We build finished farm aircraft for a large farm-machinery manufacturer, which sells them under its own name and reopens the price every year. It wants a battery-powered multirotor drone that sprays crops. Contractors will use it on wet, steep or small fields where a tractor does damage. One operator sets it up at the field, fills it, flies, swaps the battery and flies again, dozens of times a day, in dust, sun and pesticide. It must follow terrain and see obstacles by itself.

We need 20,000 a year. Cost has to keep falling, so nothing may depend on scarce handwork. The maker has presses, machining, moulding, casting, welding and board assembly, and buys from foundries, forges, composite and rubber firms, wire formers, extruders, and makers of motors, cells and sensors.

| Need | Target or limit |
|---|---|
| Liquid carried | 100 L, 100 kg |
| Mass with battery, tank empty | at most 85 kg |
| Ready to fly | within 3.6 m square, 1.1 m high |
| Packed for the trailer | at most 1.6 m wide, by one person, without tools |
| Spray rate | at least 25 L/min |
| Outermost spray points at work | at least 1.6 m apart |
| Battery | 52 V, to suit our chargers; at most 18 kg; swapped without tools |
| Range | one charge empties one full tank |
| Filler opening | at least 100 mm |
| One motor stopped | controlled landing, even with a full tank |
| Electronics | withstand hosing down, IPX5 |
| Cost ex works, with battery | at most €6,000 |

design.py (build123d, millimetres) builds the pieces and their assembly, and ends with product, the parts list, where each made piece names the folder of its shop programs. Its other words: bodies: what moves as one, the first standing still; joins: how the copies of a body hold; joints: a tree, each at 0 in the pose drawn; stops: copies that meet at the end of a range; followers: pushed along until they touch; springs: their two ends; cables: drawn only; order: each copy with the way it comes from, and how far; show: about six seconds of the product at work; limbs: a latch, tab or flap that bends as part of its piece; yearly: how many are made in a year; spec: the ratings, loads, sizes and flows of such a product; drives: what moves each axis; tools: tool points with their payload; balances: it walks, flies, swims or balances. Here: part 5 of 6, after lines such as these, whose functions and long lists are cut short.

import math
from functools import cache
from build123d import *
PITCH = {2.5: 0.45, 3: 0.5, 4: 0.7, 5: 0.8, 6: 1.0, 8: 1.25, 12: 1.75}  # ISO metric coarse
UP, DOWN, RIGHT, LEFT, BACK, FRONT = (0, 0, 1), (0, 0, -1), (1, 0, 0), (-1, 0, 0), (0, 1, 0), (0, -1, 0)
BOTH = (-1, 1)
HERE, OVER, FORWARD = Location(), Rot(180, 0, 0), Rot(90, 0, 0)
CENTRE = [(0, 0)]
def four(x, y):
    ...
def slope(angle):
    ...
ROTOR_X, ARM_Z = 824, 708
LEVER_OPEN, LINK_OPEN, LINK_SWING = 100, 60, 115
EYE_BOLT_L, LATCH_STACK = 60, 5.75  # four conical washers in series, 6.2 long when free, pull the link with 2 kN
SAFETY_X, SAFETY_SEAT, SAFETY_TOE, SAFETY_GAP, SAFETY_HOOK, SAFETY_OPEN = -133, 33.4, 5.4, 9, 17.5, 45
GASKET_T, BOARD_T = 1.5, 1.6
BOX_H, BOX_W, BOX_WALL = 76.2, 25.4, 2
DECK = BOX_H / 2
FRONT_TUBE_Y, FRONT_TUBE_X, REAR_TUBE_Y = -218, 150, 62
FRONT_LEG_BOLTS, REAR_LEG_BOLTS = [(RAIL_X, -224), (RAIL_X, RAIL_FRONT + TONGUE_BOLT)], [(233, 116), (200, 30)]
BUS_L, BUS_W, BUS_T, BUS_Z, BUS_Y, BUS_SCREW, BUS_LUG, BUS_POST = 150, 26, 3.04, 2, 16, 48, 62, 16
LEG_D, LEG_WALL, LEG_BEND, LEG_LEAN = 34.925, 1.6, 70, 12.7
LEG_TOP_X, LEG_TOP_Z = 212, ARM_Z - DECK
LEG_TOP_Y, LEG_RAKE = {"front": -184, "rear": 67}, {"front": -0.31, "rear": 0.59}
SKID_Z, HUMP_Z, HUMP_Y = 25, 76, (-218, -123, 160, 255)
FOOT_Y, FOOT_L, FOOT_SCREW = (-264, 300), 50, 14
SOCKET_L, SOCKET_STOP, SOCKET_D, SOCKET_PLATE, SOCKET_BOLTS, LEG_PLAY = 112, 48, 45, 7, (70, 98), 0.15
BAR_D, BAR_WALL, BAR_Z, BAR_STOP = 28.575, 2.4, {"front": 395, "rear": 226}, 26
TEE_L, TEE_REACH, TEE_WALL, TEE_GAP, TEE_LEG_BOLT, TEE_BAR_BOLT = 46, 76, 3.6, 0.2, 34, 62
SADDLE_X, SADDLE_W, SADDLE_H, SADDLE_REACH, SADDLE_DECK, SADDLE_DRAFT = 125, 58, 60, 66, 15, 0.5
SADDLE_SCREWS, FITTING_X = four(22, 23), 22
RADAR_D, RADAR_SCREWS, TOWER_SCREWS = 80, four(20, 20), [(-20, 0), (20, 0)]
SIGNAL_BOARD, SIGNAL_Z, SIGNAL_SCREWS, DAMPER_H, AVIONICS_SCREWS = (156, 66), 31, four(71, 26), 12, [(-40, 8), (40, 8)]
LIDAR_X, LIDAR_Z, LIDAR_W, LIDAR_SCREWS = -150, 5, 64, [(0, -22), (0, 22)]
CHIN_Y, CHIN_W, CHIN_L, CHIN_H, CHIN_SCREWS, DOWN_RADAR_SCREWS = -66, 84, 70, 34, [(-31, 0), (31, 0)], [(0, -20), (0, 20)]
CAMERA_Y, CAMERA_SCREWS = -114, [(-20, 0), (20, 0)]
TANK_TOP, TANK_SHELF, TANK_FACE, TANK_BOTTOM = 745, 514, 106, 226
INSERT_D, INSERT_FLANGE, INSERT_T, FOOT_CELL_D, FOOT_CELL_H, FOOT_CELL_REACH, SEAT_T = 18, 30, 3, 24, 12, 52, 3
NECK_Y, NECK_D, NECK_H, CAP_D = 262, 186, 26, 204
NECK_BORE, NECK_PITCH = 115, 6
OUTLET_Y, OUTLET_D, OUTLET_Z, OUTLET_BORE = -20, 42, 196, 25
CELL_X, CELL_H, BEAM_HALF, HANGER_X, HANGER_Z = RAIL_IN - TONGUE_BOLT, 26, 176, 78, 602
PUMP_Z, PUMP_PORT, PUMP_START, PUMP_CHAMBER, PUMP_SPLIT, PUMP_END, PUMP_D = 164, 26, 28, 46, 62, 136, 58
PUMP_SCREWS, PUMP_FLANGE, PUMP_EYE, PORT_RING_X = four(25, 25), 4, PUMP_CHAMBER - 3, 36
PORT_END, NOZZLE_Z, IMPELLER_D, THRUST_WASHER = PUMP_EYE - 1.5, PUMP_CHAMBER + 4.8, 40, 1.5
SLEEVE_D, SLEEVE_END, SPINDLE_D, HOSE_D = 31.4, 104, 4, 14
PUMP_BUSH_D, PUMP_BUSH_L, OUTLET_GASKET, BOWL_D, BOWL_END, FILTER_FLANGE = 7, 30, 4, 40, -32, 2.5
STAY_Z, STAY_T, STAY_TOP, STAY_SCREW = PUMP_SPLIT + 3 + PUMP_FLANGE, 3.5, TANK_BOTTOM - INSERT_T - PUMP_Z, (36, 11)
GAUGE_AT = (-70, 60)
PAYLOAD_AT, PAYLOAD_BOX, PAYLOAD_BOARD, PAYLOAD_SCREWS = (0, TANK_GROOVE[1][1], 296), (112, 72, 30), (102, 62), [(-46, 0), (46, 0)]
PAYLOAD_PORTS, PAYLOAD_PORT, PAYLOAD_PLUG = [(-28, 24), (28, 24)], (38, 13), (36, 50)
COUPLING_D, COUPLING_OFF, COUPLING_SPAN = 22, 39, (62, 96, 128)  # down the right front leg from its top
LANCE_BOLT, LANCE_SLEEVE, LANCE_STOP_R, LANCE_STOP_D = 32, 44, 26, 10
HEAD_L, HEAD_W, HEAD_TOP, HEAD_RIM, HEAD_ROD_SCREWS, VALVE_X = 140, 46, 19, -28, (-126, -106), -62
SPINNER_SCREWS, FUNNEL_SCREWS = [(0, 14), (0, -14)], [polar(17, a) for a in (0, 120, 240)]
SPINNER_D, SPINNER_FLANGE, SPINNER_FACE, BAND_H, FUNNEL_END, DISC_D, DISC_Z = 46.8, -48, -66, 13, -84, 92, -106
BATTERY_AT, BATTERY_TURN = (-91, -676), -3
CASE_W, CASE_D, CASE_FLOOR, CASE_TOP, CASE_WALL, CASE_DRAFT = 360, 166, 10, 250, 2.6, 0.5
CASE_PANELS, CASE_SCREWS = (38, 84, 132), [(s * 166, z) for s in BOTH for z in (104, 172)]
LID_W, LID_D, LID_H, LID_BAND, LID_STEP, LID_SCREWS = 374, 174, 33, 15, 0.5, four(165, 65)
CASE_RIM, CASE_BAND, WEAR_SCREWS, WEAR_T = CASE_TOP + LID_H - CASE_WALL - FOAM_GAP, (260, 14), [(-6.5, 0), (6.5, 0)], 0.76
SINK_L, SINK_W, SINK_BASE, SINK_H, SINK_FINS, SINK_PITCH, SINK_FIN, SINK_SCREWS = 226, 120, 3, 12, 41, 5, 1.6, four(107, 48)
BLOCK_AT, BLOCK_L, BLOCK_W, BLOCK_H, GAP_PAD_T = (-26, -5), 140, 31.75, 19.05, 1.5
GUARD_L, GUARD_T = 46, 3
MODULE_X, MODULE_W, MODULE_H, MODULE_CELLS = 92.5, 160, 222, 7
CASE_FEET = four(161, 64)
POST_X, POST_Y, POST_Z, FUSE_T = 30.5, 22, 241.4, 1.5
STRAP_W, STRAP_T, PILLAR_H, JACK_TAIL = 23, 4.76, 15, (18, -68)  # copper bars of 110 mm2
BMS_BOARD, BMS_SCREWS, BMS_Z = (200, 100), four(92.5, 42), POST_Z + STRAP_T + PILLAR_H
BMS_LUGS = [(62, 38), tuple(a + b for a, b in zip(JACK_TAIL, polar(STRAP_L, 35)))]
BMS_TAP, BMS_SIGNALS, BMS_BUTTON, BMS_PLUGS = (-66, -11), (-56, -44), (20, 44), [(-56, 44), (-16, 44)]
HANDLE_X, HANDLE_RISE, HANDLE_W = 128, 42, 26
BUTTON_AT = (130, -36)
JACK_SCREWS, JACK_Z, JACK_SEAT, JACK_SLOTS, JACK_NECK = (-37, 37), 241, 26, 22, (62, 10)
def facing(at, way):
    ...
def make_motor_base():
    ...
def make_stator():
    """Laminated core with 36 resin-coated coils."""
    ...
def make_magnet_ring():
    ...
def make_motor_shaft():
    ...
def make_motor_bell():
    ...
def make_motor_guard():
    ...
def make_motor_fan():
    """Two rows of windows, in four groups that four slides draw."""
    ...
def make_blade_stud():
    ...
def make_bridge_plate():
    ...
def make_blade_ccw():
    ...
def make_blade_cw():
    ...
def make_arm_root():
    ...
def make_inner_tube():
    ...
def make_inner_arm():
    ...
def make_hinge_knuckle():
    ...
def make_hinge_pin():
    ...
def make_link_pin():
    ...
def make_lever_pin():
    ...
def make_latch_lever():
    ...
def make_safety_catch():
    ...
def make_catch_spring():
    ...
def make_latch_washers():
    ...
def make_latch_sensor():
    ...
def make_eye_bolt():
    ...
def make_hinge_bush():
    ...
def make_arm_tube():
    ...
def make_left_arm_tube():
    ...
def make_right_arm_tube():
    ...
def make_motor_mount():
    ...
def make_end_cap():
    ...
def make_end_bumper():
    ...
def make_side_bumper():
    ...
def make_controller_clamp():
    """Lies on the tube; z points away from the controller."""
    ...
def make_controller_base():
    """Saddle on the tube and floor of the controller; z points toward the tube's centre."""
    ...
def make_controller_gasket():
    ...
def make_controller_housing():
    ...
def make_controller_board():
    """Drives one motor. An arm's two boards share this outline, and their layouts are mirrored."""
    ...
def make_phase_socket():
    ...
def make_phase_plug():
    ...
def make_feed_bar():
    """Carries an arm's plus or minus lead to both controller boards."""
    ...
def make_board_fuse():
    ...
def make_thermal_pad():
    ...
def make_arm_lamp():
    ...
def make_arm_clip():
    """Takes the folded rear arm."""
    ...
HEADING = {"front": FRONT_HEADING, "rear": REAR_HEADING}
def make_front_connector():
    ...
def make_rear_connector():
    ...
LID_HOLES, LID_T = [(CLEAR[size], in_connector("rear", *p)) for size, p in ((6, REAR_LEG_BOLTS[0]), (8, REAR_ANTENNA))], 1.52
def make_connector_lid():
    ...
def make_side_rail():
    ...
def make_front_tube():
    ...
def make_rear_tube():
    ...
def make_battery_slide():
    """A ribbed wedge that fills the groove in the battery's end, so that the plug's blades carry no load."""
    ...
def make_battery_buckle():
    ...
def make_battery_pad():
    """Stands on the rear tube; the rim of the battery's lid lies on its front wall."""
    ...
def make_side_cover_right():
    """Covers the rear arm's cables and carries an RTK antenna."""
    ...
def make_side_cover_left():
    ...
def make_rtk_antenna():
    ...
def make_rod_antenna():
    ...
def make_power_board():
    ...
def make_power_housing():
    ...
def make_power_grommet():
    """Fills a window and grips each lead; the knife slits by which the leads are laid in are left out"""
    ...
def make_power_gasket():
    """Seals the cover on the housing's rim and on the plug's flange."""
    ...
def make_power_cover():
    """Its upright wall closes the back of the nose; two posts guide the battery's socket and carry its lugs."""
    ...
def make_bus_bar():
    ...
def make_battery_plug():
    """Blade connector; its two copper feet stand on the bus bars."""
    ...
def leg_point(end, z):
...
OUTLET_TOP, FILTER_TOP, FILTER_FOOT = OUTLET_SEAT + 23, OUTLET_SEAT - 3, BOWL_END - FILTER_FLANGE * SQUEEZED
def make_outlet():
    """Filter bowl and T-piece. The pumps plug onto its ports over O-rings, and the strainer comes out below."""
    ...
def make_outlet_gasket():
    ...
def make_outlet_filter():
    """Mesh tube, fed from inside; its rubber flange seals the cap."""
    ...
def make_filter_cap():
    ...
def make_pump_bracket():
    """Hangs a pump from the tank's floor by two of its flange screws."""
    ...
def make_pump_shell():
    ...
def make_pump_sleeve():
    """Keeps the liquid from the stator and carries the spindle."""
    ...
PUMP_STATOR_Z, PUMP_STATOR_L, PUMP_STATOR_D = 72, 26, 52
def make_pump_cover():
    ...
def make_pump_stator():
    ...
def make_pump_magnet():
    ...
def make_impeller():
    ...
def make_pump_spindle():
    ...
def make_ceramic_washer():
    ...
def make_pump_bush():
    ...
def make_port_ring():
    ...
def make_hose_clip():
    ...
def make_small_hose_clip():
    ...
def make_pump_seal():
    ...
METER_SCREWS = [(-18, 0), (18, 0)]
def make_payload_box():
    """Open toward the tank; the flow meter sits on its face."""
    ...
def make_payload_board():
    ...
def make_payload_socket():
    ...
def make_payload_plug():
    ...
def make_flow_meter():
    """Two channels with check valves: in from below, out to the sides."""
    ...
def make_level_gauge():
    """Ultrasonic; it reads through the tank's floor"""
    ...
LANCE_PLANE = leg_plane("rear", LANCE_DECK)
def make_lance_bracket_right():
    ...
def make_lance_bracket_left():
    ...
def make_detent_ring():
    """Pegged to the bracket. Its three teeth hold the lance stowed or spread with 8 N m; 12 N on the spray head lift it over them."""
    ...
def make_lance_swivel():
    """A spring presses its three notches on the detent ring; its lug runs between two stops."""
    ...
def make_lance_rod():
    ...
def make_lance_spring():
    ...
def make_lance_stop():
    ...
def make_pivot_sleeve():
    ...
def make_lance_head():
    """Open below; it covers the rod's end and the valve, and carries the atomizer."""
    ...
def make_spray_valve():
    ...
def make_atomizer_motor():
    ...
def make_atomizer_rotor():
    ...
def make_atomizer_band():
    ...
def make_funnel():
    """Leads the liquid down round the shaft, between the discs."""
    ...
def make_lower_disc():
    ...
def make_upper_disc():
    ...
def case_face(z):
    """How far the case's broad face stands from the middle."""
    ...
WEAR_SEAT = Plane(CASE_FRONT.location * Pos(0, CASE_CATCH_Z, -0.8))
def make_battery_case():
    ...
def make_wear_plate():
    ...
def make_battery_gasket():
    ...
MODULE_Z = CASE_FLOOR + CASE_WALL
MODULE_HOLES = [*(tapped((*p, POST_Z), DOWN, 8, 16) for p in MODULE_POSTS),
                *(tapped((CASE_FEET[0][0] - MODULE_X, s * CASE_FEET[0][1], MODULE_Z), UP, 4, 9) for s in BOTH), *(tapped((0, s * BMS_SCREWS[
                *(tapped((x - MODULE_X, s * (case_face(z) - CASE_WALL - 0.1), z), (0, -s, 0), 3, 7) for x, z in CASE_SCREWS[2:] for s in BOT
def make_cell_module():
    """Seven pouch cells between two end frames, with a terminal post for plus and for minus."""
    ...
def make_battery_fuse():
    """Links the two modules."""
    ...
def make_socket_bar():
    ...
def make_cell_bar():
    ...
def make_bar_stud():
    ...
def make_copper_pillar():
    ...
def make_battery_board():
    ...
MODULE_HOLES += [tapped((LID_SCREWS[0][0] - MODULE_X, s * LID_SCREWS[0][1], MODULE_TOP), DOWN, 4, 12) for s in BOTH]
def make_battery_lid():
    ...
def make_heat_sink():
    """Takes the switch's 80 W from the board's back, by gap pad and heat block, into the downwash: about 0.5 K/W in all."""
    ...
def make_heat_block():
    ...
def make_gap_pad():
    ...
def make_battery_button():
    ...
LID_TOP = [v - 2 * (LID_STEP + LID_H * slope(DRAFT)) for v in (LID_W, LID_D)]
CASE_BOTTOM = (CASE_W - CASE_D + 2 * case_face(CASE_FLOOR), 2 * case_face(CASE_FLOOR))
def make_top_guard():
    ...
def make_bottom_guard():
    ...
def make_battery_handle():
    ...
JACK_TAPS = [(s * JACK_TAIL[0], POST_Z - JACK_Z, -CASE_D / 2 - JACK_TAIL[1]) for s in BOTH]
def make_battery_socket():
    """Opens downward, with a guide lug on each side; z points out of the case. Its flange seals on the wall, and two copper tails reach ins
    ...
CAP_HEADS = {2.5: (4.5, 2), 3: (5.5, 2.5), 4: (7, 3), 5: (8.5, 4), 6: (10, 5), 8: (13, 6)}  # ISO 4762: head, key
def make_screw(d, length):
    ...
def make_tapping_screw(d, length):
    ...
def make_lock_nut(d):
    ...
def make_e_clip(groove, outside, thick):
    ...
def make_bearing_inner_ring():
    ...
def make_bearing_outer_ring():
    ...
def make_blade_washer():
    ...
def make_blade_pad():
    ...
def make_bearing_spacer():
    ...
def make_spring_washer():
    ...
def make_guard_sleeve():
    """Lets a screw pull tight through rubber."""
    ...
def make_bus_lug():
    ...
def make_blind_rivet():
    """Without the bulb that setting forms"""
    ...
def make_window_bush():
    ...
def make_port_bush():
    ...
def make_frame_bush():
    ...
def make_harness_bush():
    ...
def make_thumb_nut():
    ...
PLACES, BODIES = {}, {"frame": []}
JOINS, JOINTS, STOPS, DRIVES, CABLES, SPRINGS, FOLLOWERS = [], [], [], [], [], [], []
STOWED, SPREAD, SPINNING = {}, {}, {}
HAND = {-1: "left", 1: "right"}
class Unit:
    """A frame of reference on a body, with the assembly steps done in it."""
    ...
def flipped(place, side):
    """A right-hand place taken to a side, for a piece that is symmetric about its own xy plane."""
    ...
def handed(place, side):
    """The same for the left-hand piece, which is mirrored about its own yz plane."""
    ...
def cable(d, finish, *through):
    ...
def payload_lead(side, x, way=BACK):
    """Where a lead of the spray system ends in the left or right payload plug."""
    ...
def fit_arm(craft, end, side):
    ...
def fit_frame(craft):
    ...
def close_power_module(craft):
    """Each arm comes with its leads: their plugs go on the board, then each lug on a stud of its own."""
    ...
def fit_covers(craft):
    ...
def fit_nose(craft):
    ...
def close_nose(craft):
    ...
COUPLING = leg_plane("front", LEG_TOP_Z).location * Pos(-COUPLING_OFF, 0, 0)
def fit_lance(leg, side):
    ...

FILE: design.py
def build_leg(gear, side):
    leg = gear.aside()
    hoop = leg.put(f"Leg hoop {HAND[side]}", handed(HOOP.location, side))
    for end in LEG_RAKE:
        tee_at = leg.on(flipped(tee_plane(end).location, side))
        for half, way in (("shell", UP), ("back", DOWN)):
            tee_at.put(f"{end.capitalize()} tee {half}", way=way, travel=40)
        for spot in tee_bolts(end)[:2]:
            tee_at.bolt(4, 50, spot, (0, 0, side if end == "front" else -side), LEG_D + 2 * TEE_WALL)
    if side > 0:
        JOINS.append([leg.on(COUPLING).put("Coupling clip", Pos(COUPLING_OFF, 0, 2 - COUPLING_SPAN[2])), hoop, "clamp"])
    for piece, plane, bolts, travel in (("Lance bracket", LANCE_PLANE, [LANCE_BOLT], 470), *((f"{end.capitalize()} socket", leg_plane(end, LEG_TOP_Z), SOCKET_BOLTS, 80) for end in LEG_RAKE)):
        sleeve = leg.on(handed(plane.location, side))
        sleeve.put(f"{piece} {HAND[side]}", travel=travel)
        for s in bolts:
            sleeve.bolt(4, 50, (0, 0, -s), (-side, 0, 0), SOCKET_D - 2 * (s + 17) * slope(0.6))
    feet = [Pos(side * HOOP.origin.X, y, SKID_Z) * Rot(0, 180 - side * LEG_LEAN, 0) * Rot(0, 0, 90) for y in FOOT_Y]
    for foot in feet:
        leg.on(foot).put("Foot", travel=30)
        leg.on(foot).fasten("Tapping screw 4.2x9.5", [(s * FOOT_SCREW, 0) for s in BOTH], LEG_D / 2 + 2.5)
    fit_lance(leg, side)
    return leg


def build_pump(tank, side):
    pump, name = tank.aside(Plane((0, OUTLET_Y, PUMP_Z), FRONT, (side, 0, 0)).location), f"{HAND[side]} pump"
    sleeve = pump.put("Pump sleeve")
    JOINS.append([pump.put("Pump spindle", Pos(0, 0, SLEEVE_END - 40), DOWN), sleeve, "press"])
    pump.put("Ceramic washer", Pos(0, 0, SLEEVE_END - 4), DOWN)
    wheel = pump.aside(body=name)
    impeller, magnet = wheel.put("Impeller"), wheel.put("Pump magnet")
    JOINS.append([wheel.put("Pump bush"), impeller, "press"])
    pump.take(wheel, f"{name} impeller", DOWN)
    pump.put("Pump seal", Pos(0, 0, PUMP_SPLIT - 0.6), DOWN)
    casing = pump.aside()
    casing.clip("Hose clip", casing.put("Pump shell"), (34.5, 0, NOZZLE_Z), RIGHT)
    casing.put("Ceramic washer", Pos(0, 0, PUMP_CHAMBER), travel=30)
    pump.take(casing, f"{name} casing", DOWN)
    can = pump.aside()
    cover, stator = can.put("Pump cover"), can.put("Pump stator", way=DOWN)
    pump.take(can, f"{name} motor")
    upright = pump.on(Rot(0, 0, 90 + side * 90))
    upright.put("Pump bracket", Pos(0, 0, STAY_Z))
    upright.fasten("Screw M4x25", PUMP_SCREWS[:2], STAY_Z + STAY_T)
    upright.fasten("Screw M4x20", PUMP_SCREWS[2:], STAY_Z)
    pump.fasten("Lock nut M4", PUMP_SCREWS, PUMP_SPLIT - PUMP_FLANGE, DOWN)
    JOINS.extend([[magnet, impeller, "glue"], [stator, cover, "glue"]])
    pump.hinge(name, (0, 0, PUMP_STATOR_Z))
    DRIVES.append({"joint": name, "by": [stator, magnet], "rated": 0.25, "peak": 0.5, "speed": 9000 * 6, "brake": False})
    SPINNING[name] = 2880
    via = lambda x, y, z, way: tank.via((side * x, y, z), (side * way[0], *way[1:]))
    cable(HOSE_D, "black rubber", pump.via((44, 0, NOZZLE_Z), RIGHT), via(20, -160, 186, (-0.3, -1, 0.5)), via(12, -204, PAYLOAD_AT[2] - 50, UP))
    cable(5, "black rubber", pump.via((0, 14, PUMP_STATOR_Z + PUMP_STATOR_L + 8), (0, -0.6, 1)), pump.via((0, 0, PUMP_END - 2), UP), via(PUMP_END + 18, OUTLET_Y - 22, PUMP_Z + 6, FRONT),
          via(70, -150, 205, (-0.7, -1, 0.3)), via(31, -220, 250, (0, -0.4, 1)), via(30, -232, 300, UP), payload_lead(side, 30))
    return pump


def build_tank(gear):
    tank = gear.aside()
    shell = tank.put("Tank")
    JOINS.extend([nut, shell, "crimp"] for nut in tank.put("Tank nut", [facing(p, FRONT).location for p in TANK_NUTS], FRONT, 20))
    for spots, way in ((TANK_HANGS, FRONT), (TANK_FEET + TANK_STAYS, DOWN)):
        JOINS.extend([insert, shell, "weld"] for insert in tank.put("Tank insert", [facing(p, way).location for p in spots], way, 20))
    tank.put("Foot cell", [Pos(x, y, z - INSERT_T - FOOT_CELL_H) for x, y, z in TANK_FEET], DOWN, 20)
    tank.put("Tank hanger", [Pos(x, y - INSERT_T, z) * FORWARD for x, y, z in TANK_HANGS], FRONT, 20)
    tank.fasten("Screw M6x16", [(x, y - INSERT_T - 5, z) for x, y, z in TANK_HANGS], way=FRONT)
    box = tank.aside(Pos(PAYLOAD_AT) * FORWARD * Pos(0, 0, 1))
    box.put("Payload box")
    meter = box.put("Flow meter", Pos(0, 0, PAYLOAD_BOX[2]))
    for s in BOTH:
        box.clip("Hose clip", meter, (s * 12, -41.5, PAYLOAD_BOX[2] + 13), FRONT)
        box.clip("Hose clip", meter, (s * 28, -3, PAYLOAD_BOX[2] + 16), (s, 0, 0))
    box.fasten("Screw M3x8", METER_SCREWS, PAYLOAD_BOX[2] - 2.5, DOWN, 45)
    board = box.aside()
    laminate, sockets = board.put("Payload board", Pos(0, 0, 8 - BOARD_T)), board.put("Payload socket", [Pos(p) for p in PAYLOAD_PORTS])
    JOINS.extend([socket, laminate, "solder"] for socket in sockets)
    box.take(board, "payload board with its sockets", DOWN)
    box.fasten("Tapping screw 2.9x9.5", PAYLOAD_SCREWS, 8 - BOARD_T, DOWN, 25)
    tank.take(box, "payload box", FRONT)
    tank.fasten("Screw M5x16", [(x, y - 4, z) for x, y, z in TANK_NUTS], way=FRONT)
    plugs = tank.put("Payload plug", [box.at * Pos(p) for p in PAYLOAD_PORTS], FRONT, 20)
    JOINS.extend([plug, socket, "press"] for plug, socket in zip(plugs, sockets))
    JOINS.append([tank.put("Level gauge", Pos(*GAUGE_AT, TANK_BOTTOM) * OVER, DOWN, 20), shell, "weld"])
    outlet = tank.on(Pos(0, OUTLET_Y, PUMP_Z))
    outlet.put("Outlet gasket", Pos(0, 0, OUTLET_SEAT), DOWN, 20)
    outlet.put("Outlet", way=DOWN)
    for side in BOTH:
        outlet.put("Port ring", Plane.YZ.offset(side * PORT_RING_X).location, (side, 0, 0), 20)
        tank.take(build_pump(tank, side), f"{HAND[side]} pump unit", (side, 0, 0), 30)
    tank.fasten("Screw M6x16", [p[:2] for p in TANK_STAYS], TANK_BOTTOM - INSERT_T - STAY_T + 0.05, DOWN)
    outlet.put("Outlet filter", way=DOWN)
    outlet.put("Filter cap", Pos(0, 0, FILTER_FOOT), DOWN, 30)
    neck = tank.on(Pos(0, NECK_Y, TANK_TOP + NECK_H))
    neck.put("Cap seal", travel=20)
    JOINS.append([neck.put("Tank cap", body="tank cap"), neck.put("Cap vent", Pos(0, 0, 14), body="tank cap"), "weld"])
    neck.hinge("tank cap", type="screw", pitch=NECK_PITCH, range=[0, 1200], comes_out=True)
    cable(3, "black rubber", tank.via((GAUGE_AT[0], GAUGE_AT[1] - 17, TANK_BOTTOM - 6), (0.6, -1, 0)), *(tank.via((-56, y, TANK_BOTTOM - 6), FRONT) for y in (16, -100)), tank.via((-48, -200, 236), (0.3, -1, 0.8)),
          tank.via((-38, -230, 300), UP), payload_lead(-1, 37))
    return tank


def fit_payload(craft):
    gear = craft.aside()
    front, rear = (gear.on(Pos(0, leg_point(end, BAR_Z[end]).Y, BAR_Z[end])) for end in LEG_RAKE)
    bar = front.put("Front crossbar")
    for side in BOTH:
        saddle = front.on(Pos(side * SADDLE_X, 0, 0) * SADDLE_TILT)
        JOINS.extend([[saddle.put("Tank saddle", way=DOWN), bar, "clamp"], [saddle.put("Bar clamp"), bar, "clamp"]])
        saddle.fasten("Tapping screw 4.2x16", SADDLE_SCREWS, 4)
        saddle.fasten("Screw M4x45", CENTRE, BAR_D / 2 + 3)
        saddle.fasten("Lock nut M4", CENTRE, -BAR_D / 2 - 3, DOWN, 60)
    lamp = front.put("Spotlight", Pos(0, 0, -BAR_D / 2), DOWN)
    lenses = front.put("Spotlight lens", [Pos(15 * k, -9, z - BAR_D / 2) * FORWARD for k in range(-2, 3) for z in (-32, -46)], FRONT, 10)
    JOINS.extend([lens, lamp, "glue"] for lens in lenses)
    in_bar = math.sqrt((BAR_D / 2 - BAR_WALL) ** 2 - (CAP_HEADS[4][0] / 2) ** 2)
    front.fasten("Screw M4x10", [(s * FITTING_X, 0) for s in BOTH], -in_bar, travel=40)
    gear.take(build_leg(gear, -1), "left leg", LEFT)
    rear.put("Rear crossbar", way=RIGHT)
    rear.put("Rear radar", Pos(0, BAR_D / 2, 0) * Rot(0, 0, 180) * FORWARD, BACK)
    rear.fasten("Screw M4x10", [(s * FITTING_X, in_bar, 0) for s in BOTH], way=FRONT, travel=40)
    rear.put("Cell seat", [Pos(s * SADDLE_X, 0, 0) for s in BOTH], travel=20)
    gear.take(build_tank(gear), "spray tank", RIGHT, 620)
    rear.fasten("Screw M6x40", [(s * SADDLE_X, 0) for s in BOTH], -BAR_D / 2, DOWN)
    front.fasten("Screw M6x12", [(s * SADDLE_X, FOOT_CELL_REACH) for s in BOTH], SADDLE_DECK - 3.35, DOWN, 50)
    gear.take(build_leg(gear, 1), "right leg", RIGHT)
    for end in LEG_RAKE:
        for side in BOTH:
            gear.on(flipped(tee_plane(end).location, side)).bolt(4, 45, (TEE_BAR_BOLT, 0, 0), (0, 0, side if end == "front" else -side), BAR_D + 2 * TEE_WALL)
    craft.take(gear, "payload", DOWN, 200)
    for bolts, z in ((FRONT_LEG_BOLTS, DECK), (REAR_LEG_BOLTS[1:], DECK), (REAR_LEG_BOLTS[:1], DECK + LID_T)):
        for side in BOTH:
            spots = [(side * x, y) for x, y in bolts]
            craft.fasten("Screw M6x100", spots, ARM_Z + z)
            craft.fasten("Lock nut M6", spots, LEG_TOP_Z - SOCKET_PLATE, DOWN, 17)
            if bolts is FRONT_LEG_BOLTS:
                craft.brought((side, 0, 0), 90)
    craft.fasten("Screw M5x16", [(s * HANGER_X, REAR_TUBE_Y + BOX_W / 2 - BOX_WALL, BEAM_Z) for s in BOTH], way=FRONT, travel=60)
    craft.brought(UP, 220)
    coupling = craft.on(COUPLING)
    for piece, seat, join in (("Coupling socket", "Coupling clip-1", "clamp"), ("Coupling plug", "Coupling socket-1", "press")):
        JOINS.append([coupling.put(piece, travel=15), seat, join])
        coupling.brought(LEFT, 40)
    wall, (_, groove, high) = TANK_FACE - 3, PAYLOAD_AT
    for s in BOTH:
        down = lambda y, z, way: craft.via((s * 1.6, y, z), way)
        cable(3, "black rubber", craft.via((s * (CELL_X - 46), REAR_TUBE_Y, LEG_TOP_Z - 18), (-s, 0, 0)), craft.via((s * 20, REAR_TUBE_Y + 18, LEG_TOP_Z - 20), (-s, 0.8, -0.2)), down(wall, 610, DOWN),
              down(wall, TANK_SHELF + 24, DOWN), down(wall - 21, TANK_SHELF + 3, FRONT), down(groove + 22, TANK_SHELF + 3, FRONT), down(groove - 3, TANK_SHELF - 22, DOWN),
              down(groove - 3, high + 125, DOWN), down(groove - 50, high + 52, (0, -1, -0.6)), craft.via((s * 8, groove - 68, high + 36), DOWN), payload_lead(s, 12))
        via = lambda x, y, z, way: craft.via((s * x, y, z), (s * way[0], *way[1:]))
        fore, aft = (via(SADDLE_X - FOOT_CELL_D / 2, y, z - INSERT_T - FOOT_CELL_H / 2, LEFT) for _, y, z in TANK_FEET[::2])
        cable(3, "black rubber", fore, via(40, -226, 390, (-0.6, 0, -1)), via(17, -230, high + 42, DOWN), payload_lead(s, 15.5))
        cable(3, "black rubber", aft, via(70, 295, 244, (-0.3, -1, -0.4)), via(44, 225, 219, FRONT), via(42, -100, 219, FRONT), via(38, -205, 234, (-0.2, -1, 0.8)), via(20, -232, 300, UP), payload_lead(s, 19))
    cable(3, "black rubber", craft.via((-12, groove - 57, high + 4), FRONT), craft.via((-17, groove - 68, high + 15), UP), payload_lead(-1, 23))
    cable(4, "black rubber", payload_lead(-1, 26, FRONT), front.via((-30, 22, -56), FRONT))
    cable(4, "black rubber", payload_lead(1, 24, FRONT), craft.via((28, -239, 304), DOWN), craft.via((48, -230, 256), (0.2, 0.4, -1)), craft.via((50, -170, 218), BACK), craft.via((50, 200, 215), BACK),
          rear.via((36, BAR_D / 2 + 10, -36), BACK))


def fit_battery(craft):
    pack = craft.aside(Pos(*BATTERY_AT, 0) * Rot(0, 0, BATTERY_TURN))
    pack.put("Battery case")
    plate = pack.on(WEAR_SEAT.location)
    plate.put("Wear plate", travel=20)
    plate.fasten("Tapping screw 2.9x6.5", WEAR_SCREWS, WEAR_T)
    pack.put("Cell module", [Rot(0, 0, turn) * Pos(MODULE_X, 0, 0) for turn in (0, 180)], travel=260)
    for s in BOTH:
        pack.fasten("Screw M3x8", [(x, s * case_face(z + 2), z) for x, z in CASE_SCREWS], way=(0, s, 0))
    pack.put("Bottom guard", [Pos(*p, CASE_FLOOR) * Rot(0, 0, 90 * k) for k, p in enumerate(four(CASE_BOTTOM[0] / 2, CASE_BOTTOM[1] / 2))], DOWN, 40)
    pack.put("Guard sleeve", [Pos(*p, CASE_FLOOR) * OVER for p in CASE_FEET], DOWN, 20)
    pack.fasten("Screw M4x12", CASE_FEET, CASE_FLOOR - 3, DOWN, 25)
    pack.put("Battery socket", Pos(0, -CASE_D / 2, JACK_Z) * FORWARD, FRONT)
    pack.fasten("Screw M4x35", [(x, -CASE_D / 2 - JACK_SEAT, JACK_Z) for x in JACK_SCREWS], way=FRONT)
    pack.fasten("Lock nut M4", [(x, CASE_WALL - case_face(JACK_Z - 3), JACK_Z) for x in JACK_SCREWS], way=BACK)
    pack.put("Battery fuse", Pos(0, POST_Y, POST_Z))
    pack.fasten("Screw M8x16", [(s * POST_X, POST_Y) for s in BOTH], POST_Z + FUSE_T, travel=40)
    post, tail, pillars = (POST_X, -POST_Y), across(JACK_TAIL), [across(p) for p in BMS_LUGS]
    toward = lambda a, b: Plane((*a, POST_Z), Vector(b) - Vector(a), UP).location
    pack.put("Socket bar", toward(JACK_TAIL, post))
    for piece, where, pillar in zip(("Cell bar", "Socket bar"), (Pos(0, 0, POST_Z), toward(tail, pillars[1])), pillars):
        bar = pack.aside()
        JOINS.append([bar.put(piece, where), bar.put("Bar stud", Pos(*pillar, POST_Z), DOWN, 40), "press"])
        pack.take(bar, f"{piece.lower()} with its stud")
    pack.fasten("Screw M8x16", [post, across(post)], POST_Z + STRAP_T, travel=60)
    pack.fasten("Screw M8x12", [JACK_TAIL, tail], POST_Z + STRAP_T, travel=60)
    pack.put("Copper pillar", [Pos(*p, POST_Z + STRAP_T) for p in pillars])
    board = pack.on(Pos(0, 0, BMS_Z + BOARD_T) * Rot(0, 180, 0))  # its parts face down, its back lies on the gap pad
    board.put("Battery board", way=DOWN)
    pack.fasten("Lock nut M8", pillars, BMS_Z + BOARD_T, travel=30)
    pack.fasten("Screw M3x8", BMS_SCREWS, BMS_Z + BOARD_T, travel=30)
    top, lid, cooler = CASE_TOP + LID_H, pack.aside(), pack.aside()
    sink, block = cooler.put("Heat sink", Pos(0, 0, top)), cooler.put("Heat block", Pos(*BLOCK_AT, top - BLOCK_H), DOWN)
    JOINS.extend([[block, sink, "glue"], [cooler.put("Gap pad", Pos(*BLOCK_AT, top - BLOCK_H - GAP_PAD_T), DOWN), block, "glue"]])
    shell = lid.put("Battery lid", Pos(0, 0, CASE_TOP))
    lid.take(cooler, "battery cooler")
    lid.fasten("Tapping screw 2.9x9.5", SINK_SCREWS, top + SINK_BASE)
    JOINS.extend([[sink, shell, "glue"], [lid.put("Battery button", Pos(*BUTTON_AT, top)), shell, "glue"]])
    pack.put("Battery gasket", Pos(0, 0, CASE_RIM))
    pack.take(lid, "battery top")
    pack.put("Top guard", [Pos(*p, top) * Rot(0, 0, 90 * k + 90) * OVER for k, p in enumerate(four(LID_TOP[0] / 2, LID_TOP[1] / 2))], travel=50)
    pack.put("Guard sleeve", [Pos(*p, top) for p in LID_SCREWS], travel=20)
    pack.fasten("Screw M4x65", LID_SCREWS, top + GUARD_T)
    pack.put("Battery handle", Pos(0, 0, top))
    pack.fasten("Tapping screw 4.2x16", [(s * HANDLE_X, 0) for s in BOTH], top + 4)
    craft.take(pack, "battery", FRONT)
    cable(1.5, "red rubber", pack.via((POST_X + 9, -POST_Y, POST_Z + STRAP_T), (1, 0, 0.3)), board.via((*BMS_TAP, BOARD_T), DOWN))
    cable(2, "black rubber", board.via((*BMS_BUTTON, BOARD_T), UP), pack.via((0, 58, BMS_Z - 10), (1, 0.3, 0.2)), pack.via((100, 60, BMS_Z + 4), RIGHT), pack.via((116, -10, BMS_Z + 2), FRONT),
          pack.via((*BUTTON_AT, top), UP))
    cable(3, "black rubber", board.via((*BMS_SIGNALS, BOARD_T), UP), pack.via((36, -46, BMS_Z - 11), LEFT), pack.via((10, -48, BMS_Z - 11), (-1, -0.3, -0.1)), pack.via((0, CASE_WALL - CASE_D / 2, POST_Z - 4), FRONT))
    for s, plug in zip(BOTH, BMS_PLUGS):
        cable(3, "black rubber", pack.via((-s * 90, 68, MODULE_Z + MODULE_H - 6), UP), pack.via((-plug[0] - 20 * s, 60, BMS_Z - 15), (s, -0.6, 0)), board.via((*plug, BOARD_T), DOWN))


CRAFT = Unit()
fit_frame(CRAFT)
fit_nose(CRAFT)
fit_payload(CRAFT)
for arm_end in HEADING:
    for arm_side in BOTH:
        fit_arm(CRAFT, arm_end, arm_side)
close_power_module(CRAFT)
close_nose(CRAFT)
fit_covers(CRAFT)
fit_battery(CRAFT)


def copies(name, piece):
    return [place * piece for place in PLACES[name]]


# ---------------------------------------------------------------- what each piece is

CAST, TUBE, NYLON, RUBBER = "aluminium A380", "aluminium 6061-T6", "PA6-GF30", "rubber EPDM"
BLACK, DARK, LIGHT, GREY = "#232325 paint", "#28282a plastic", "#c9c8c6 plastic", "#8d8e90 plastic"
MADE = [
    (CAST, BLACK, ["Arm root", "Inner arm", "Hinge knuckle", "Latch lever", "Safety catch", "Motor mount", "Motor base", "Motor bell", "Bridge plate", "Controller housing", "Front connector", "Rear connector",
                   "Front socket left", "Front socket right", "Rear socket left", "Rear socket right", "Lance bracket left", "Lance bracket right", "Tank hanger"]),
    (TUBE, BLACK, ["Side rail", "Front tube", "Rear tube", "Tank beam", "Leg hoop left", "Leg hoop right", "Front crossbar", "Rear crossbar", "Lance rod"]),
    ("aluminium 5052-H32", BLACK, ["Connector lid", "Nose bracket"]),
    ("aluminium 6063-T6", "aluminium", ["Heat sink", "Heat block"]),
    ("copper", "copper", ["Bus bar", "Socket bar", "Cell bar", "Feed bar"]),
    ("bolt steel 23MnB4", "blackened steel", ["Motor shaft"]),
    ("bolt steel 23MnB4", "zinc steel", ["Blade stud", "Hinge pin", "Link pin"]),
    ("alloy steel 42CrMo4", "zinc steel", ["Lever pin"]),
    ("stainless steel 304", "stainless steel", ["Lance spring", "Wear plate"]),
    (NYLON, "#34322f plastic", ["Blade CW", "Blade CCW"]),
    (NYLON, LIGHT, ["Motor guard", "Motor fan"]),
    (NYLON, GREY, ["Battery slide", "Battery handle"]),
    (NYLON, DARK, ["End cap", "Controller clamp", "Controller base", "Arm clip", "Front tee shell", "Front tee back", "Rear tee shell", "Rear tee back",
                   "Bar clamp", "Tank saddle", "Battery pad", "Cell seat", "Pump cover", "Pump bracket", "Payload box", "Lance swivel", "Lance head"]),
    ("PA6-GF30 V0", DARK, ["Power housing"]),
    ("PPS-GF40", DARK, ["Impeller"]),
    ("PP-GF30", DARK, ["Outlet", "Filter cap", "Pump shell", "Pump sleeve", "Funnel", "Upper disc", "Lower disc"]),
    ("PA6", DARK, ["Battery buckle"]),
    ("acetal (POM)", DARK, ["Detent ring"]),
    ("PP", "#6f7072 plastic", ["Tank cap"]),
    ("ASA", LIGHT, ["Nose hood", "Lidar pedestal", "Nose tray", "Chin", "Side cover left", "Side cover right"]),
    ("ASA", GREY, ["Radome", "Vision cap"]),
    ("ASA", "#f06a28 plastic", ["Atomizer band"]),
    ("PC-ABS V0", LIGHT, ["Battery case", "Battery lid", "Power cover"]),
    ("HDPE", "#efe9dc plastic", ["Tank"]),
    (RUBBER, "black rubber", ["End bumper", "Side bumper", "Foot", "Controller gasket", "Cap seal", "Power grommet"]),
    ("foam", "black rubber", ["Power gasket", "Battery gasket"]),
    (RUBBER, GREY, ["Top guard", "Bottom guard"]),
    ("FR4", "green plastic", ["Controller board", "Signal board", "Power board", "Payload board", "Battery board"]),
]


def thread(male, d, pitch, start, end):
    return {"male": male, "d": d, "pitch": pitch, "from": list(start), "to": list(end)}


def taps(size, spots, way, depth):
    return [thread(False, size, PITCH[size], p, Vector(p) + Vector(way) * depth) for p in spots]


def unit(name, finish, material, grams, threads=()):
    return {"bought": name, "finish": finish, "material": material, "grams": grams, **({"threads": list(threads)} if threads else {})}


def at_height(spots, z=0):
    return [(*p, z) for p in spots]


ROTOR_MOTOR = "frameless brushless outrunner motor, stator 155 x 16, 52 V 4000 W, 60 rpm/V"
PUMP_MOTOR = "frameless brushless motor with encapsulated rotor, stator 52 x 26, 52 V 250 W"
ATOMIZER_MOTOR = "sealed brushless motor 47 mm with built-in driver, 52 V 250 W, 12000 rpm"
PIECES = {name: {"folder": name.lower().replace(" ", "_"), "material": material, "finish": finish} for material, finish, names in MADE for name in names}
PIECES["Tank"]["threads"] = [thread(True, NECK_D, NECK_PITCH, (0, NECK_Y, TANK_TOP + 6), (0, NECK_Y, TANK_TOP + NECK_H - 6)), thread(True, OUTLET_D, 3, (0, OUTLET_Y, OUTLET_Z + 7), (0, OUTLET_Y, OUTLET_Z + 21))]
PIECES["Tank cap"]["threads"] = [thread(False, NECK_D, NECK_PITCH, (0, 0, -20), (0, 0, 0))]
PIECES["Outlet"]["threads"] = [thread(False, OUTLET_D, 3, (0, 0, OUTLET_TOP), (0, 0, OUTLET_SEAT)), thread(True, BOWL_D, 3, (0, 0, BOWL_END), (0, 0, BOWL_END + 14))]
PIECES["Filter cap"]["threads"] = [thread(False, BOWL_D, 3, (0, 0, 14), (0, 0, 0))]
PIECES.update({
    "Stator": unit(ROTOR_MOTOR, "copper", "electrical steel M270-35A", 980),
    "Magnet ring": unit(ROTOR_MOTOR, "#cfcdca paint", "mild steel S235", 500),
    "Bearing inner ring": {"bought": "BEARING 6004"},
    "Bearing outer ring": {"bought": "BEARING 6004"},
    "Blade washer": unit("PTFE washer 14.2 x 38 x 1", "black plastic", "PTFE", 2),
    "Blade pad": unit("rubber washer 14.2 x 38 x 2", "black rubber", RUBBER, 2.3),
    "Bearing spacer": unit("ground bearing spacer 20.1 x 26 x 16", "blackened steel", "mild steel S235", 27),
    "Lance stop": unit("aluminium round spacer M5 x 10, plain, outside 10", "aluminium", TUBE, 1.5),
    "Spring washer": unit("large washer 6.4 x 30 x 1.6", "stainless steel", "stainless steel 304", 8),
    "Pivot sleeve": unit("spacer sleeve 6.2 x 16 x 42", "stainless steel", "stainless steel 304", 57),
    "Guard sleeve": unit("flanged compression limiter for M4, 3 long", "stainless steel", "stainless steel 304", 0.5),
    "Hose clip": unit("stepless ear hose clip 15", "stainless steel", "stainless steel 304", 2.5),
    "Small hose clip": unit("stepless ear hose clip 13", "stainless steel", "stainless steel 304", 1.5),
    "Port ring": {"bought": "ORING 22.5x2", "material": "rubber FKM"},
    "Outlet gasket": unit("flat rubber gasket 25 x 41 x 4", "black rubber", "rubber FKM", 6),
    "Pump bush": unit("carbon-graphite pump bush 4 x 7 x 30 with flushing groove", "black plastic", "graphite", 1.4),
    "Tank insert": unit("spin-weld HDPE boss 30 mm with a blind stainless M6 insert", "#efe9dc plastic", "HDPE", 10, taps(6, [(0, 0, INSERT_T)], DOWN, 14)),
    "Foot cell": unit("sealed tension and compression load cell 24 x 12, M6, 100 kg, 2 mV/V", "stainless steel", "stainless steel 304", 35,
                      [thread(True, 6, PITCH[6], (0, 0, FOOT_CELL_H + 10), (0, 0, FOOT_CELL_H)), *taps(6, [(0, 0, 0)], UP, 9.5)]),

    "Payload socket": unit("sealed keyed 20-pin board socket, 3 mm pitch, 80 V 8 A a pin", DARK, "PBT-GF30", 14),
    "Payload plug": unit("sealed keyed 20-pin cable plug, 3 mm pitch, 80 V 8 A a pin", DARK, "PBT-GF30", 12),
    "Coupling socket": unit("sealed keyed cable socket 22 mm, 2 power and 3 signal pins, 80 V 30 A", DARK, "PBT-GF30", 22),
    "Coupling plug": unit("sealed keyed cable plug 22 mm, 2 power and 3 signal pins, 80 V 30 A", DARK, "PBT-GF30", 22),
    "Coupling clip": unit("double pipe clip 35 and 22 mm", DARK, "PA6", 7),
    "Bus lug": unit("tubular cable lug 16 mm2, M5", "zinc steel", "copper", 7),
    "Bar stud": unit("knurled press-in stud M8 x 35", "zinc steel", "bolt steel 23MnB4", 15, [thread(True, 8, PITCH[8], (0, 0, 35), (0, 0, 6))]),
    "Copper pillar": unit("tinned copper spacer 8.4 x 16 x 15", "zinc steel", "copper", 20),
    "Gap pad": unit("self-adhesive insulating thermal pad 140 x 32 x 1.5, 6 W/mK", "grey plastic", "silicone", 18),
    "Frame bush": unit("rubber sleeve grommet for a 25 mm hole", "black rubber", RUBBER, 0.6),
    "Battery button": unit("self-adhesive membrane key 16 x 20, 30 V 0.1 A", GREY, "PC", 0.4),
    "Battery fuse": unit("bolt-down fuse ANL 600 A, 80 V", "zinc steel", "copper", 35),
    "Phase socket": unit("sealed keyed three-pole panel socket, 6 mm bullet contacts, 80 V 150 A", DARK, "PBT-GF30", 16),
    "Phase plug": unit("sealed keyed three-pole cable plug, 6 mm bullet contacts, 80 V 150 A", DARK, "PBT-GF30", 14),
    "Blind rivet": unit("closed-end blind rivet 4.8 x 12, stainless", "stainless steel", "stainless steel 304", 2),
    "Catch spring": unit("torsion spring 0.8 x 7.4, 4 coils, wound up by 25 degrees as fitted", "stainless steel", "stainless spring steel 301", 0.5),
    "Latch washers": unit("stack of four conical spring washers DIN 6796 M5 in series, 6.2 free", "blackened steel", "spring steel", 2.8),
    "Latch sensor": unit("inductive proximity sensor 6.5 x 18, range 3 mm (1.2 on aluminium), side lead, NPN normally closed, 12 V 0.1 W", "stainless steel", "stainless steel 304", 3),
    "Window bush": unit("rubber cable grommet for a 16 mm hole", "black rubber", RUBBER, 0.3),
    "Port bush": unit("rubber sleeve grommet for a 26 mm hole", "black rubber", RUBBER, 0.8),
    "Harness bush": unit("rubber sleeve grommet for a 15 mm hole", "black rubber", RUBBER, 1),
    "Arm tube": unit("carbon fibre tube 56 x 52 x 592, cut and drilled", "#1d1d1f plastic", "carbon fibre", 310),
    "Left arm tube": unit("carbon fibre tube 56 x 52 x 592, cut and drilled for the left front arm", "#1d1d1f plastic", "carbon fibre", 310),
    "Right arm tube": unit("carbon fibre tube 56 x 52 x 592, cut and drilled for the right front arm", "#1d1d1f plastic", "carbon fibre", 310),
    "Inner tube": unit("carbon fibre tube 66 x 60 x 117, cut and drilled", "#1d1d1f plastic", "carbon fibre", 108),
    "Hinge bush": unit("flanged composite bush 10 x 12 x 12, flange 18", "bronze", "phosphor bronze", 4),
    "Eye bolt": unit("eye bolt DIN 444 M5 x 60, A2-70", "blackened steel", "stainless steel 304", 13, [thread(True, 5, PITCH[5], (-EYE_BOLT_L, 0, 0), (-38, 0, 0))]),
    "E-clip 4": {"bought": "DIN6799 4"},
    "E-clip 9": {"bought": "DIN6799 9"},
    "Thermal pad": unit("self-adhesive thermal pad 120 x 70 x 1", "grey plastic", "silicone", 21),
    "Board fuse": unit("slow solder-in fuse 150 A, 80 V, 20 x 9 x 5", "white plastic", "ceramic", 4),
    "Arm lamp": unit("LED navigation lamp 12 V 2 W", "clear", "PC", 8),
    "RTK antenna": unit("GNSS RTK antenna 44 mm with M8 stud", GREY, "ASA", 40, [thread(True, 8, PITCH[8], (0, 0, -13), (0, 0, 0))]),
    "Rod antenna": unit("rod antenna 2.4 and 5.8 GHz with M8 stud", DARK, "ABS", 16, [thread(True, 8, PITCH[8], (0, 0, 12), (0, 0, 0))]),
    "Battery plug": unit("12-blade battery connector with signal pins, 60 V 600 A, male", "#b98a3c paint", "copper", 210, taps(4, at_height(four(BUS_POST, BUS_Y)), UP, 8)),
    "Battery socket": unit("12-blade battery connector with signal pins, 60 V 600 A, female, with sealed flange", GREY, "PBT-GF30", 250, taps(8, JACK_TAPS, FRONT, 8)),
    "Cell module": unit("lithium pouch module 7S, 26 V 41 Ah, with thermistor", "aluminium", "aluminium 3003-H14", 6150, [t for h in MODULE_HOLES for t in taps(h["tap"], [h["at"]], h["along"], h["tap_depth"])]),
    "Spotlight": unit("LED spotlight 52 V 40 W", BLACK, CAST, 190, taps(4, [(s * FITTING_X, 0, 0) for s in BOTH], DOWN, 9)),
    "Spotlight lens": unit("collimator lens 9 mm", "white plastic", "acrylic", 0.3),
    "Rear radar": unit("millimetre-wave radar module, rear, 12 V 4 W", DARK, "PBT-GF30", 170, taps(4, [(s * FITTING_X, 0, 0) for s in BOTH], UP, 9)),
    "Tower radar": unit("millimetre-wave scanning radar 12 V 18 W", DARK, "PBT-GF30", 520, taps(4, at_height(RADAR_SCREWS), UP, 9) + taps(3, at_height(TOWER_SCREWS, RADAR_H), DOWN, 8)),
    "Down radar": unit("millimetre-wave radar altimeter 12 V 3 W", GREY, "PBT-GF30", 90, taps(3, at_height(DOWN_RADAR_SCREWS), DOWN, 7)),
    "Lidar": unit("lidar 64 x 64, 12 V 7 W", "#8d8e90 paint", CAST, 230, taps(3, at_height(LIDAR_SCREWS), UP, 7)),
    "Lidar window": unit("coated lidar dome 44 mm", "#12404e plastic", "PC", 25),
    "Pilot camera": unit("pilot camera module 5 V 2 W", GREY, "ABS", 55, taps(3, at_height(CAMERA_SCREWS), DOWN, 7)),
    "Camera lens": unit("cover lens 13 mm", "black plastic", "glass", 1),
    "Fisheye camera": unit("fisheye camera module 12 mm, 3.3 V 0.5 W", "black plastic", "ABS", 6),
    "Avionics module": unit("flight controller with inertial sensors, compass, barometer and radio, 12 V 10 W", BLACK, CAST, 130, taps(3, at_height(AVIONICS_SCREWS), UP, 7)),
    "Board damper": unit("rubber buffer 8 x 12, M3 stud and M3 thread", "black rubber", "rubber NR", 2, [thread(True, 3, PITCH[3], (0, 0, -2.2), (0, 0, 0)), *taps(3, [(0, 0, DAMPER_H)], DOWN, 5.5)]),
    "Weighing sensor": unit("beam load cell 100 kg, 2 mV/V", "aluminium", "aluminium 7075-T6", 55, taps(6, [(0, 0, 0)], DOWN, 16) + taps(6, [(-36, 0, -CELL_H)], UP, 16)),
    "Tank nut": unit("closed-end rivet nut M5 with under-head seal, stainless", "stainless steel", "stainless steel 316", 3, taps(5, [(0, 0, 1)], DOWN, 14)),
    "Cap vent": unit("vent membrane 38 mm on a PP carrier, 60 L/min at 70 mbar", "white plastic", "PP", 0.6),
    "Outlet filter": unit("tube strainer 50 mesh with rubber gasket flange 39 mm", "black rubber", "rubber FKM", 9),
    "Pump stator": unit(PUMP_MOTOR, "copper", "electrical steel M270-35A", 210),
    "Pump magnet": unit(PUMP_MOTOR, "black plastic", "ferrite", 62),
    "Pump spindle": unit("ground pin 4 x 50, one end knurled over 10", "stainless steel", "stainless steel 316", 5),
    "Ceramic washer": unit("ceramic thrust washer 4.1 x 11 x 1.5", "white plastic", "ceramic", 0.5),
    "Pump seal": {"bought": "ORING 44x1.5", "material": "rubber FKM"},
    "Flow meter": unit("two-channel electromagnetic flow meter with check valves, 12 V 1 W", DARK, "PP", 150, taps(3, at_height(METER_SCREWS), UP, 7)),
    "Level gauge": unit("ultrasonic level sensor 34 mm in a weld-on HDPE cup, 12 V 0.2 W", DARK, "HDPE", 20),
    "Spray valve": unit("solenoid valve 2/2, 12 V 6 W, bore 7", DARK, "PP", 110, taps(3, [(s * 8, 0, 0) for s in BOTH], DOWN, 7)),
    "Atomizer motor": unit(ATOMIZER_MOTOR, BLACK, CAST, 240, taps(3, at_height(SPINNER_SCREWS, HEAD_TOP - 2.5), DOWN, 7) + taps(2.5, at_height(FUNNEL_SCREWS, SPINNER_FACE), UP, 6)),
    "Atomizer rotor": unit(ATOMIZER_MOTOR, "stainless steel", "stainless steel 316", 90, [thread(True, 5, PITCH[5], (0, 0, DISC_Z - 12), (0, 0, DISC_Z - 2))]),
    "Thumb nut": {"bought": "DIN466 M5", "finish": "blackened steel", "material": "stainless steel 304"},
})
for kind, standard in (("Screw ", "ISO4762 "), ("Tapping screw ", "TAPPING "), ("Lock nut ", "ISO10511 ")):
    PIECES.update({name: {"bought": name.replace(kind, standard), "finish": "#55565a paint"} for name in PLACES if name.startswith(kind)})


if __name__ == "__main__":
    assembly = Compound(children=[
        *copies("Front tube", make_front_tube()),  # Front tube
        *copies("Rear tube", make_rear_tube()),  # Rear tube
        *copies("Front connector", make_front_connector()),  # Front connector
        *copies("Rear connector", make_rear_connector()),  # Rear connector
        *copies("Side rail", make_side_rail()),  # Side rail
        *copies("Tank beam", make_tank_beam()),  # Tank beam
        *copies("Battery slide", make_battery_slide()),  # Battery slide
        *copies("Battery buckle", make_battery_buckle()),  # Battery buckle
        *copies("Battery pad", make_battery_pad()),  # Battery pad
        *copies("Power housing", make_power_housing()),  # Power housing
        *copies("Power board", make_power_board()),  # Power board
        *copies("Bus bar", make_bus_bar()),  # Bus bar
        *copies("Power cover", make_power_cover()),  # Power cover
        *copies("Power gasket", make_power_gasket()),  # Power gasket
        *copies("Power grommet", make_power_grommet()),  # Power grommet
        *copies("Side cover left", make_side_cover_left()),  # Side cover left
        *copies("Connector lid", make_connector_lid()),  # Connector lid
        *copies("Side cover right", make_side_cover_right()),  # Side cover right
        *copies("Nose bracket", make_nose_bracket()),  # Nose bracket
        *copies("Signal board", make_signal_board()),  # Signal board
        *copies("Nose tray", make_nose_tray()),  # Nose tray
        *copies("Chin", make_chin()),  # Chin
        *copies("Nose hood", make_nose_hood()),  # Nose hood
        *copies("Radome", make_radome()),  # Radome
        *copies("Vision cap", make_vision_cap()),  # Vision cap
        *copies("Front crossbar", make_front_crossbar()),  # Front crossbar
        *copies("Tank saddle", make_tank_saddle()),  # Tank saddle
        *copies("Bar clamp", make_bar_clamp()),  # Bar clamp
        *copies("Leg hoop left", make_leg_hoop_left()),  # Leg hoop left
        *copies("Front tee shell", make_front_tee_shell()),  # Front tee shell
        *copies("Front tee back", make_front_tee_back()),  # Front tee back
        *copies("Rear tee shell", make_rear_tee_shell()),  # Rear tee shell
        *copies("Rear tee back", make_rear_tee_back()),  # Rear tee back
        *copies("Lance bracket left", make_lance_bracket_left()),  # Lance bracket left
        *copies("Front socket left", make_front_socket_left()),  # Front socket left
        *copies("Rear socket left", make_rear_socket_left()),  # Rear socket left
        *copies("Foot", make_foot()),  # Foot
        *copies("Detent ring", make_detent_ring()),  # Detent ring
        *copies("Lance swivel", make_lance_swivel()),  # Lance swivel
        *copies("Lance rod", make_lance_rod()),  # Lance rod
        *copies("Lance head", make_lance_head()),  # Lance head
        *copies("Atomizer band", make_atomizer_band()),  # Atomizer band
        *copies("Funnel", make_funnel()),  # Funnel
        *copies("Lower disc", make_lower_disc()),  # Lower disc
        *copies("Upper disc", make_upper_disc()),  # Upper disc
        *copies("Lance spring", make_lance_spring()),  # Lance spring
        *copies("Rear crossbar", make_rear_crossbar()),  # Rear crossbar
        *copies("Tank", make_tank()),  # Tank
        *copies("Tank hanger", make_tank_hanger()),  # Tank hanger
        *copies("Payload box", make_payload_box()),  # Payload box
        *copies("Payload board", make_payload_board()),  # Payload board
        *copies("Outlet", make_outlet()),  # Outlet
        *copies("Filter cap", make_filter_cap()),  # Filter cap
        *copies("Pump bracket", make_pump_bracket()),  # Pump bracket
        *copies("Cell seat", make_cell_seat()),  # Cell seat
        *copies("Pump sleeve", make_pump_sleeve()),  # Pump sleeve
        *copies("Impeller", make_impeller()),  # Impeller
        *copies("Pump shell", make_pump_shell()),  # Pump shell
        *copies("Pump cover", make_pump_cover()),  # Pump cover
        *copies("Cap seal", make_cap_seal()),  # Cap seal
        *copies("Tank cap", make_tank_cap()),  # Tank cap
        *copies("Leg hoop right", make_leg_hoop_right()),  # Leg hoop right
        *copies("Lance bracket right", make_lance_bracket_right()),  # Lance bracket right
        *copies("Front socket right", make_front_socket_right()),  # Front socket right
        *copies("Rear socket right", make_rear_socket_right()),  # Rear socket right
        *copies("Inner arm", make_inner_arm()),  # Inner arm
        *copies("Arm root", make_arm_root()),  # Arm root
        *copies("Safety catch", make_safety_catch()),  # Safety catch
        *copies("Arm clip", make_arm_clip()),  # Arm clip
        *copies("Hinge knuckle", make_hinge_knuckle()),  # Hinge knuckle
        *copies("Motor mount", make_motor_mount()),  # Motor mount
        *copies("Controller housing", make_controller_housing()),  # Controller housing
        *copies("Controller board", make_controller_board()),  # Controller board
        *copies("Feed bar", make_feed_bar()),  # Feed bar
        *copies("Controller base", make_controller_base()),  # Controller base
        *copies("Controller gasket", make_controller_gasket()),  # Controller gasket
        *copies("Controller clamp", make_controller_clamp()),  # Controller clamp
        *copies("End cap", make_end_cap()),  # End cap
        *copies("End bumper", make_end_bumper()),  # End bumper
        *copies("Side bumper", make_side_bumper()),  # Side bumper
        *copies("Motor base", make_motor_base()),  # Motor base
        *copies("Motor shaft", make_motor_shaft()),  # Motor shaft
        *copies("Motor guard", make_motor_guard()),  # Motor guard
        *copies("Motor bell", make_motor_bell()),  # Motor bell
        *copies("Blade stud", make_blade_stud()),  # Blade stud
        *copies("Motor fan", make_motor_fan()),  # Motor fan
        *copies("Blade CCW", make_blade_ccw()),  # Blade CCW
        *copies("Bridge plate", make_bridge_plate()),  # Bridge plate
        *copies("Blade CW", make_blade_cw()),  # Blade CW
        *copies("Hinge pin", make_hinge_pin()),  # Hinge pin
        *copies("Latch lever", make_latch_lever()),  # Latch lever
        *copies("Lever pin", make_lever_pin()),  # Lever pin
        *copies("Link pin", make_link_pin()),  # Link pin
        *copies("Battery case", make_battery_case()),  # Battery case
        *copies("Bottom guard", make_bottom_guard()),  # Bottom guard
        *copies("Battery board", make_battery_board()),  # Battery board
        *copies("Battery lid", make_battery_lid()),  # Battery lid
        *copies("Heat sink", make_heat_sink()),  # Heat sink
        *copies("Heat block", make_heat_block()),  # Heat block
        *copies("Battery gasket", make_battery_gasket()),  # Battery gasket
        *copies("Wear plate", make_wear_plate()),  # Wear plate
        *copies("Socket bar", make_socket_bar()),  # Socket bar
        *copies("Cell bar", make_cell_bar()),  # Cell bar
        *copies("Top guard", make_top_guard()),  # Top guard
        *copies("Battery handle", make_battery_handle()),  # Battery handle
        *copies("Weighing sensor", make_weighing_sensor()),  # Weighing sensor
        *copies("Battery plug", make_battery_plug()),  # Battery plug
        *copies("Bus lug", make_bus_lug()),  # Bus lug
        *copies("RTK antenna", make_rtk_antenna()),  # RTK antenna
        *copies("Rod antenna", make_rod_antenna()),  # Rod antenna
        *copies("Harness bush", make_harness_bush()),  # Harness bush
        *copies("Tower radar", make_tower_radar()),  # Tower radar
        *copies("Board damper", make_board_damper()),  # Board damper
        *copies("Avionics module", make_avionics_module()),  # Avionics module
        *copies("Down radar", make_down_radar()),  # Down radar
        *copies("Pilot camera", make_pilot_camera()),  # Pilot camera
        *copies("Camera lens", make_camera_lens()),  # Camera lens
        *copies("Lidar", make_lidar()),  # Lidar
        *copies("Lidar pedestal", make_lidar_pedestal()),  # Lidar pedestal
        *copies("Lidar window", make_lidar_window()),  # Lidar window
        *copies("Fisheye camera", make_fisheye_camera()),  # Fisheye camera
        *copies("Spotlight", make_spotlight()),  # Spotlight
        *copies("Spotlight lens", make_spotlight_lens()),  # Spotlight lens
        *copies("Lance stop", make_lance_stop()),  # Lance stop
        *copies("Pivot sleeve", make_pivot_sleeve()),  # Pivot sleeve
        *copies("Spray valve", make_spray_valve()),  # Spray valve
        *copies("Hose clip", make_hose_clip()),  # Hose clip
        *copies("Small hose clip", make_small_hose_clip()),  # Small hose clip
        *copies("Atomizer motor", make_atomizer_motor()),  # Atomizer motor
        *copies("Atomizer rotor", make_atomizer_rotor()),  # Atomizer rotor
        *copies("Thumb nut", make_thumb_nut()),  # Thumb nut
        *copies("Spring washer", make_spring_washer()),  # Spring washer
        *copies("Rear radar", make_rear_radar()),  # Rear radar
        *copies("Tank nut", make_tank_nut()),  # Tank nut
        *copies("Flow meter", make_flow_meter()),  # Flow meter
        *copies("Level gauge", make_level_gauge()),  # Level gauge
        *copies("Outlet filter", make_outlet_filter()),  # Outlet filter
        *copies("Pump spindle", make_pump_spindle()),  # Pump spindle
        *copies("Ceramic washer", make_ceramic_washer()),  # Ceramic washer
        *copies("Pump magnet", make_pump_magnet()),  # Pump magnet
        *copies("Pump seal", make_pump_seal()),  # Pump seal
        *copies("Port ring", make_port_ring()),  # Port ring
        *copies("Outlet gasket", make_outlet_gasket()),  # Outlet gasket
        *copies("Pump bush", make_pump_bush()),  # Pump bush
        *copies("Tank insert", make_tank_insert()),  # Tank insert
        *copies("Foot cell", make_foot_cell()),  # Foot cell
        *copies("Payload socket", make_payload_socket()),  # Payload socket
        *copies("Payload plug", make_payload_plug()),  # Payload plug
        *copies("Coupling socket", make_coupling_socket()),  # Coupling socket
        *copies("Coupling plug", make_coupling_plug()),  # Coupling plug
        *copies("Coupling clip", make_coupling_clip()),  # Coupling clip
        *copies("Pump stator", make_pump_stator()),  # Pump stator
        *copies("Cap vent", make_cap_vent()),  # Cap vent
        *copies("Arm tube", make_arm_tube()),  # Arm tube
        *copies("Left arm tube", make_left_arm_tube()),  # Left arm tube
        *copies("Right arm tube", make_right_arm_tube()),  # Right arm tube
        *copies("Inner tube", make_inner_tube()),  # Inner tube
        *copies("Blind rivet", make_blind_rivet()),  # Blind rivet
        *copies("Phase socket", make_phase_socket()),  # Phase socket
        *copies("Phase plug", make_phase_plug()),  # Phase plug
        *copies("Catch spring", make_catch_spring()),  # Catch spring
        *copies("Latch washers", make_latch_washers()),  # Latch washers
        *copies("Latch sensor", make_latch_sensor()),  # Latch sensor
        *copies("Hinge bush", make_hinge_bush()),  # Hinge bush
        *copies("Thermal pad", make_thermal_pad()),  # Thermal pad
        *copies("Board fuse", make_board_fuse()),  # Board fuse
        *copies("Arm lamp", make_arm_lamp()),  # Arm lamp
        *copies("Port bush", make_port_bush()),  # Port bush
        *copies("Bearing outer ring", make_bearing_outer_ring()),  # Bearing outer ring
        *copies("Bearing inner ring", make_bearing_inner_ring()),  # Bearing inner ring
        *copies("Bearing spacer", make_bearing_spacer()),  # Bearing spacer
        *copies("Window bush", make_window_bush()),  # Window bush
        *copies("Stator", make_stator()),  # Stator
        *copies("Magnet ring", make_magnet_ring()),  # Magnet ring
        *copies("Blade washer", make_blade_washer()),  # Blade washer
        *copies("Blade pad", make_blade_pad()),  # Blade pad
        *copies("E-clip 9", make_e_clip(9, 18.5, 1.1)),  # E-clip 9
        *copies("Eye bolt", make_eye_bolt()),  # Eye bolt
        *copies("E-clip 4", make_e_clip(4, 9, 0.7)),  # E-clip 4
        *copies("Cell module", make_cell_module()),  # Cell module
        *copies("Guard sleeve", make_guard_sleeve()),  # Guard sleeve
        *copies("Battery socket", make_battery_socket()),  # Battery socket
        *copies("Battery fuse", make_battery_fuse()),  # Battery fuse
        *copies("Bar stud", make_bar_stud()),  # Bar stud
        *copies("Copper pillar", make_copper_pillar()),  # Copper pillar
        *copies("Gap pad", make_gap_pad()),  # Gap pad
        *copies("Frame bush", make_frame_bush()),  # Frame bush
        *copies("Battery button", make_battery_button()),  # Battery button
        *copies("Lock nut M12", make_lock_nut(12)),  # Lock nut M12
        *copies("Lock nut M4", make_lock_nut(4)),  # Lock nut M4
        *copies("Lock nut M5", make_lock_nut(5)),  # Lock nut M5
        *copies("Lock nut M6", make_lock_nut(6)),  # Lock nut M6
        *copies("Lock nut M8", make_lock_nut(8)),  # Lock nut M8
        *copies("Screw M2.5x6", make_screw(2.5, 6)),  # Screw M2.5x6
        *copies("Screw M3x10", make_screw(3, 10)),  # Screw M3x10
        *copies("Screw M3x16", make_screw(3, 16)),  # Screw M3x16
        *copies("Screw M3x6", make_screw(3, 6)),  # Screw M3x6
        *copies("Screw M3x8", make_screw(3, 8)),  # Screw M3x8
        *copies("Screw M4x10", make_screw(4, 10)),  # Screw M4x10
        *copies("Screw M4x12", make_screw(4, 12)),  # Screw M4x12
        *copies("Screw M4x20", make_screw(4, 20)),  # Screw M4x20
        *copies("Screw M4x25", make_screw(4, 25)),  # Screw M4x25
        *copies("Screw M4x35", make_screw(4, 35)),  # Screw M4x35
        *copies("Screw M4x45", make_screw(4, 45)),  # Screw M4x45
        *copies("Screw M4x50", make_screw(4, 50)),  # Screw M4x50
        *copies("Screw M4x65", make_screw(4, 65)),  # Screw M4x65
        *copies("Screw M5x16", make_screw(5, 16)),  # Screw M5x16
        *copies("Screw M5x80", make_screw(5, 80)),  # Screw M5x80
        *copies("Screw M5x90", make_screw(5, 90)),  # Screw M5x90
        *copies("Screw M6x100", make_screw(6, 100)),  # Screw M6x100
        *copies("Screw M6x12", make_screw(6, 12)),  # Screw M6x12
        *copies("Screw M6x16", make_screw(6, 16)),  # Screw M6x16
        *copies("Screw M6x20", make_screw(6, 20)),  # Screw M6x20
        *copies("Screw M6x40", make_screw(6, 40)),  # Screw M6x40
        *copies("Screw M6x60", make_screw(6, 60)),  # Screw M6x60
        *copies("Screw M6x90", make_screw(6, 90)),  # Screw M6x90
        *copies("Screw M8x12", make_screw(8, 12)),  # Screw M8x12
        *copies("Screw M8x16", make_screw(8, 16)),  # Screw M8x16
        *copies("Tapping screw 2.9x13", make_tapping_screw(2.9, 13)),  # Tapping screw 2.9x13
        *copies("Tapping screw 2.9x6.5", make_tapping_screw(2.9, 6.5)),  # Tapping screw 2.9x6.5
        *copies("Tapping screw 2.9x9.5", make_tapping_screw(2.9, 9.5)),  # Tapping screw 2.9x9.5
        *copies("Tapping screw 4.2x13", make_tapping_screw(4.2, 13)),  # Tapping screw 4.2x13
        *copies("Tapping screw 4.2x16", make_tapping_screw(4.2, 16)),  # Tapping screw 4.2x16
        *copies("Tapping screw 4.2x9.5", make_tapping_screw(4.2, 9.5)),  # Tapping screw 4.2x9.5
    ])

LATCHES = {part: {f"{arm} {part}": angle for arm in STOWED} for part, angle in (("catch", SAFETY_OPEN), ("lever", LEVER_OPEN), ("link", LINK_OPEN), ("arm", 72))}
product = {
    "name": "Crop-spraying drone with eight coaxial rotors",
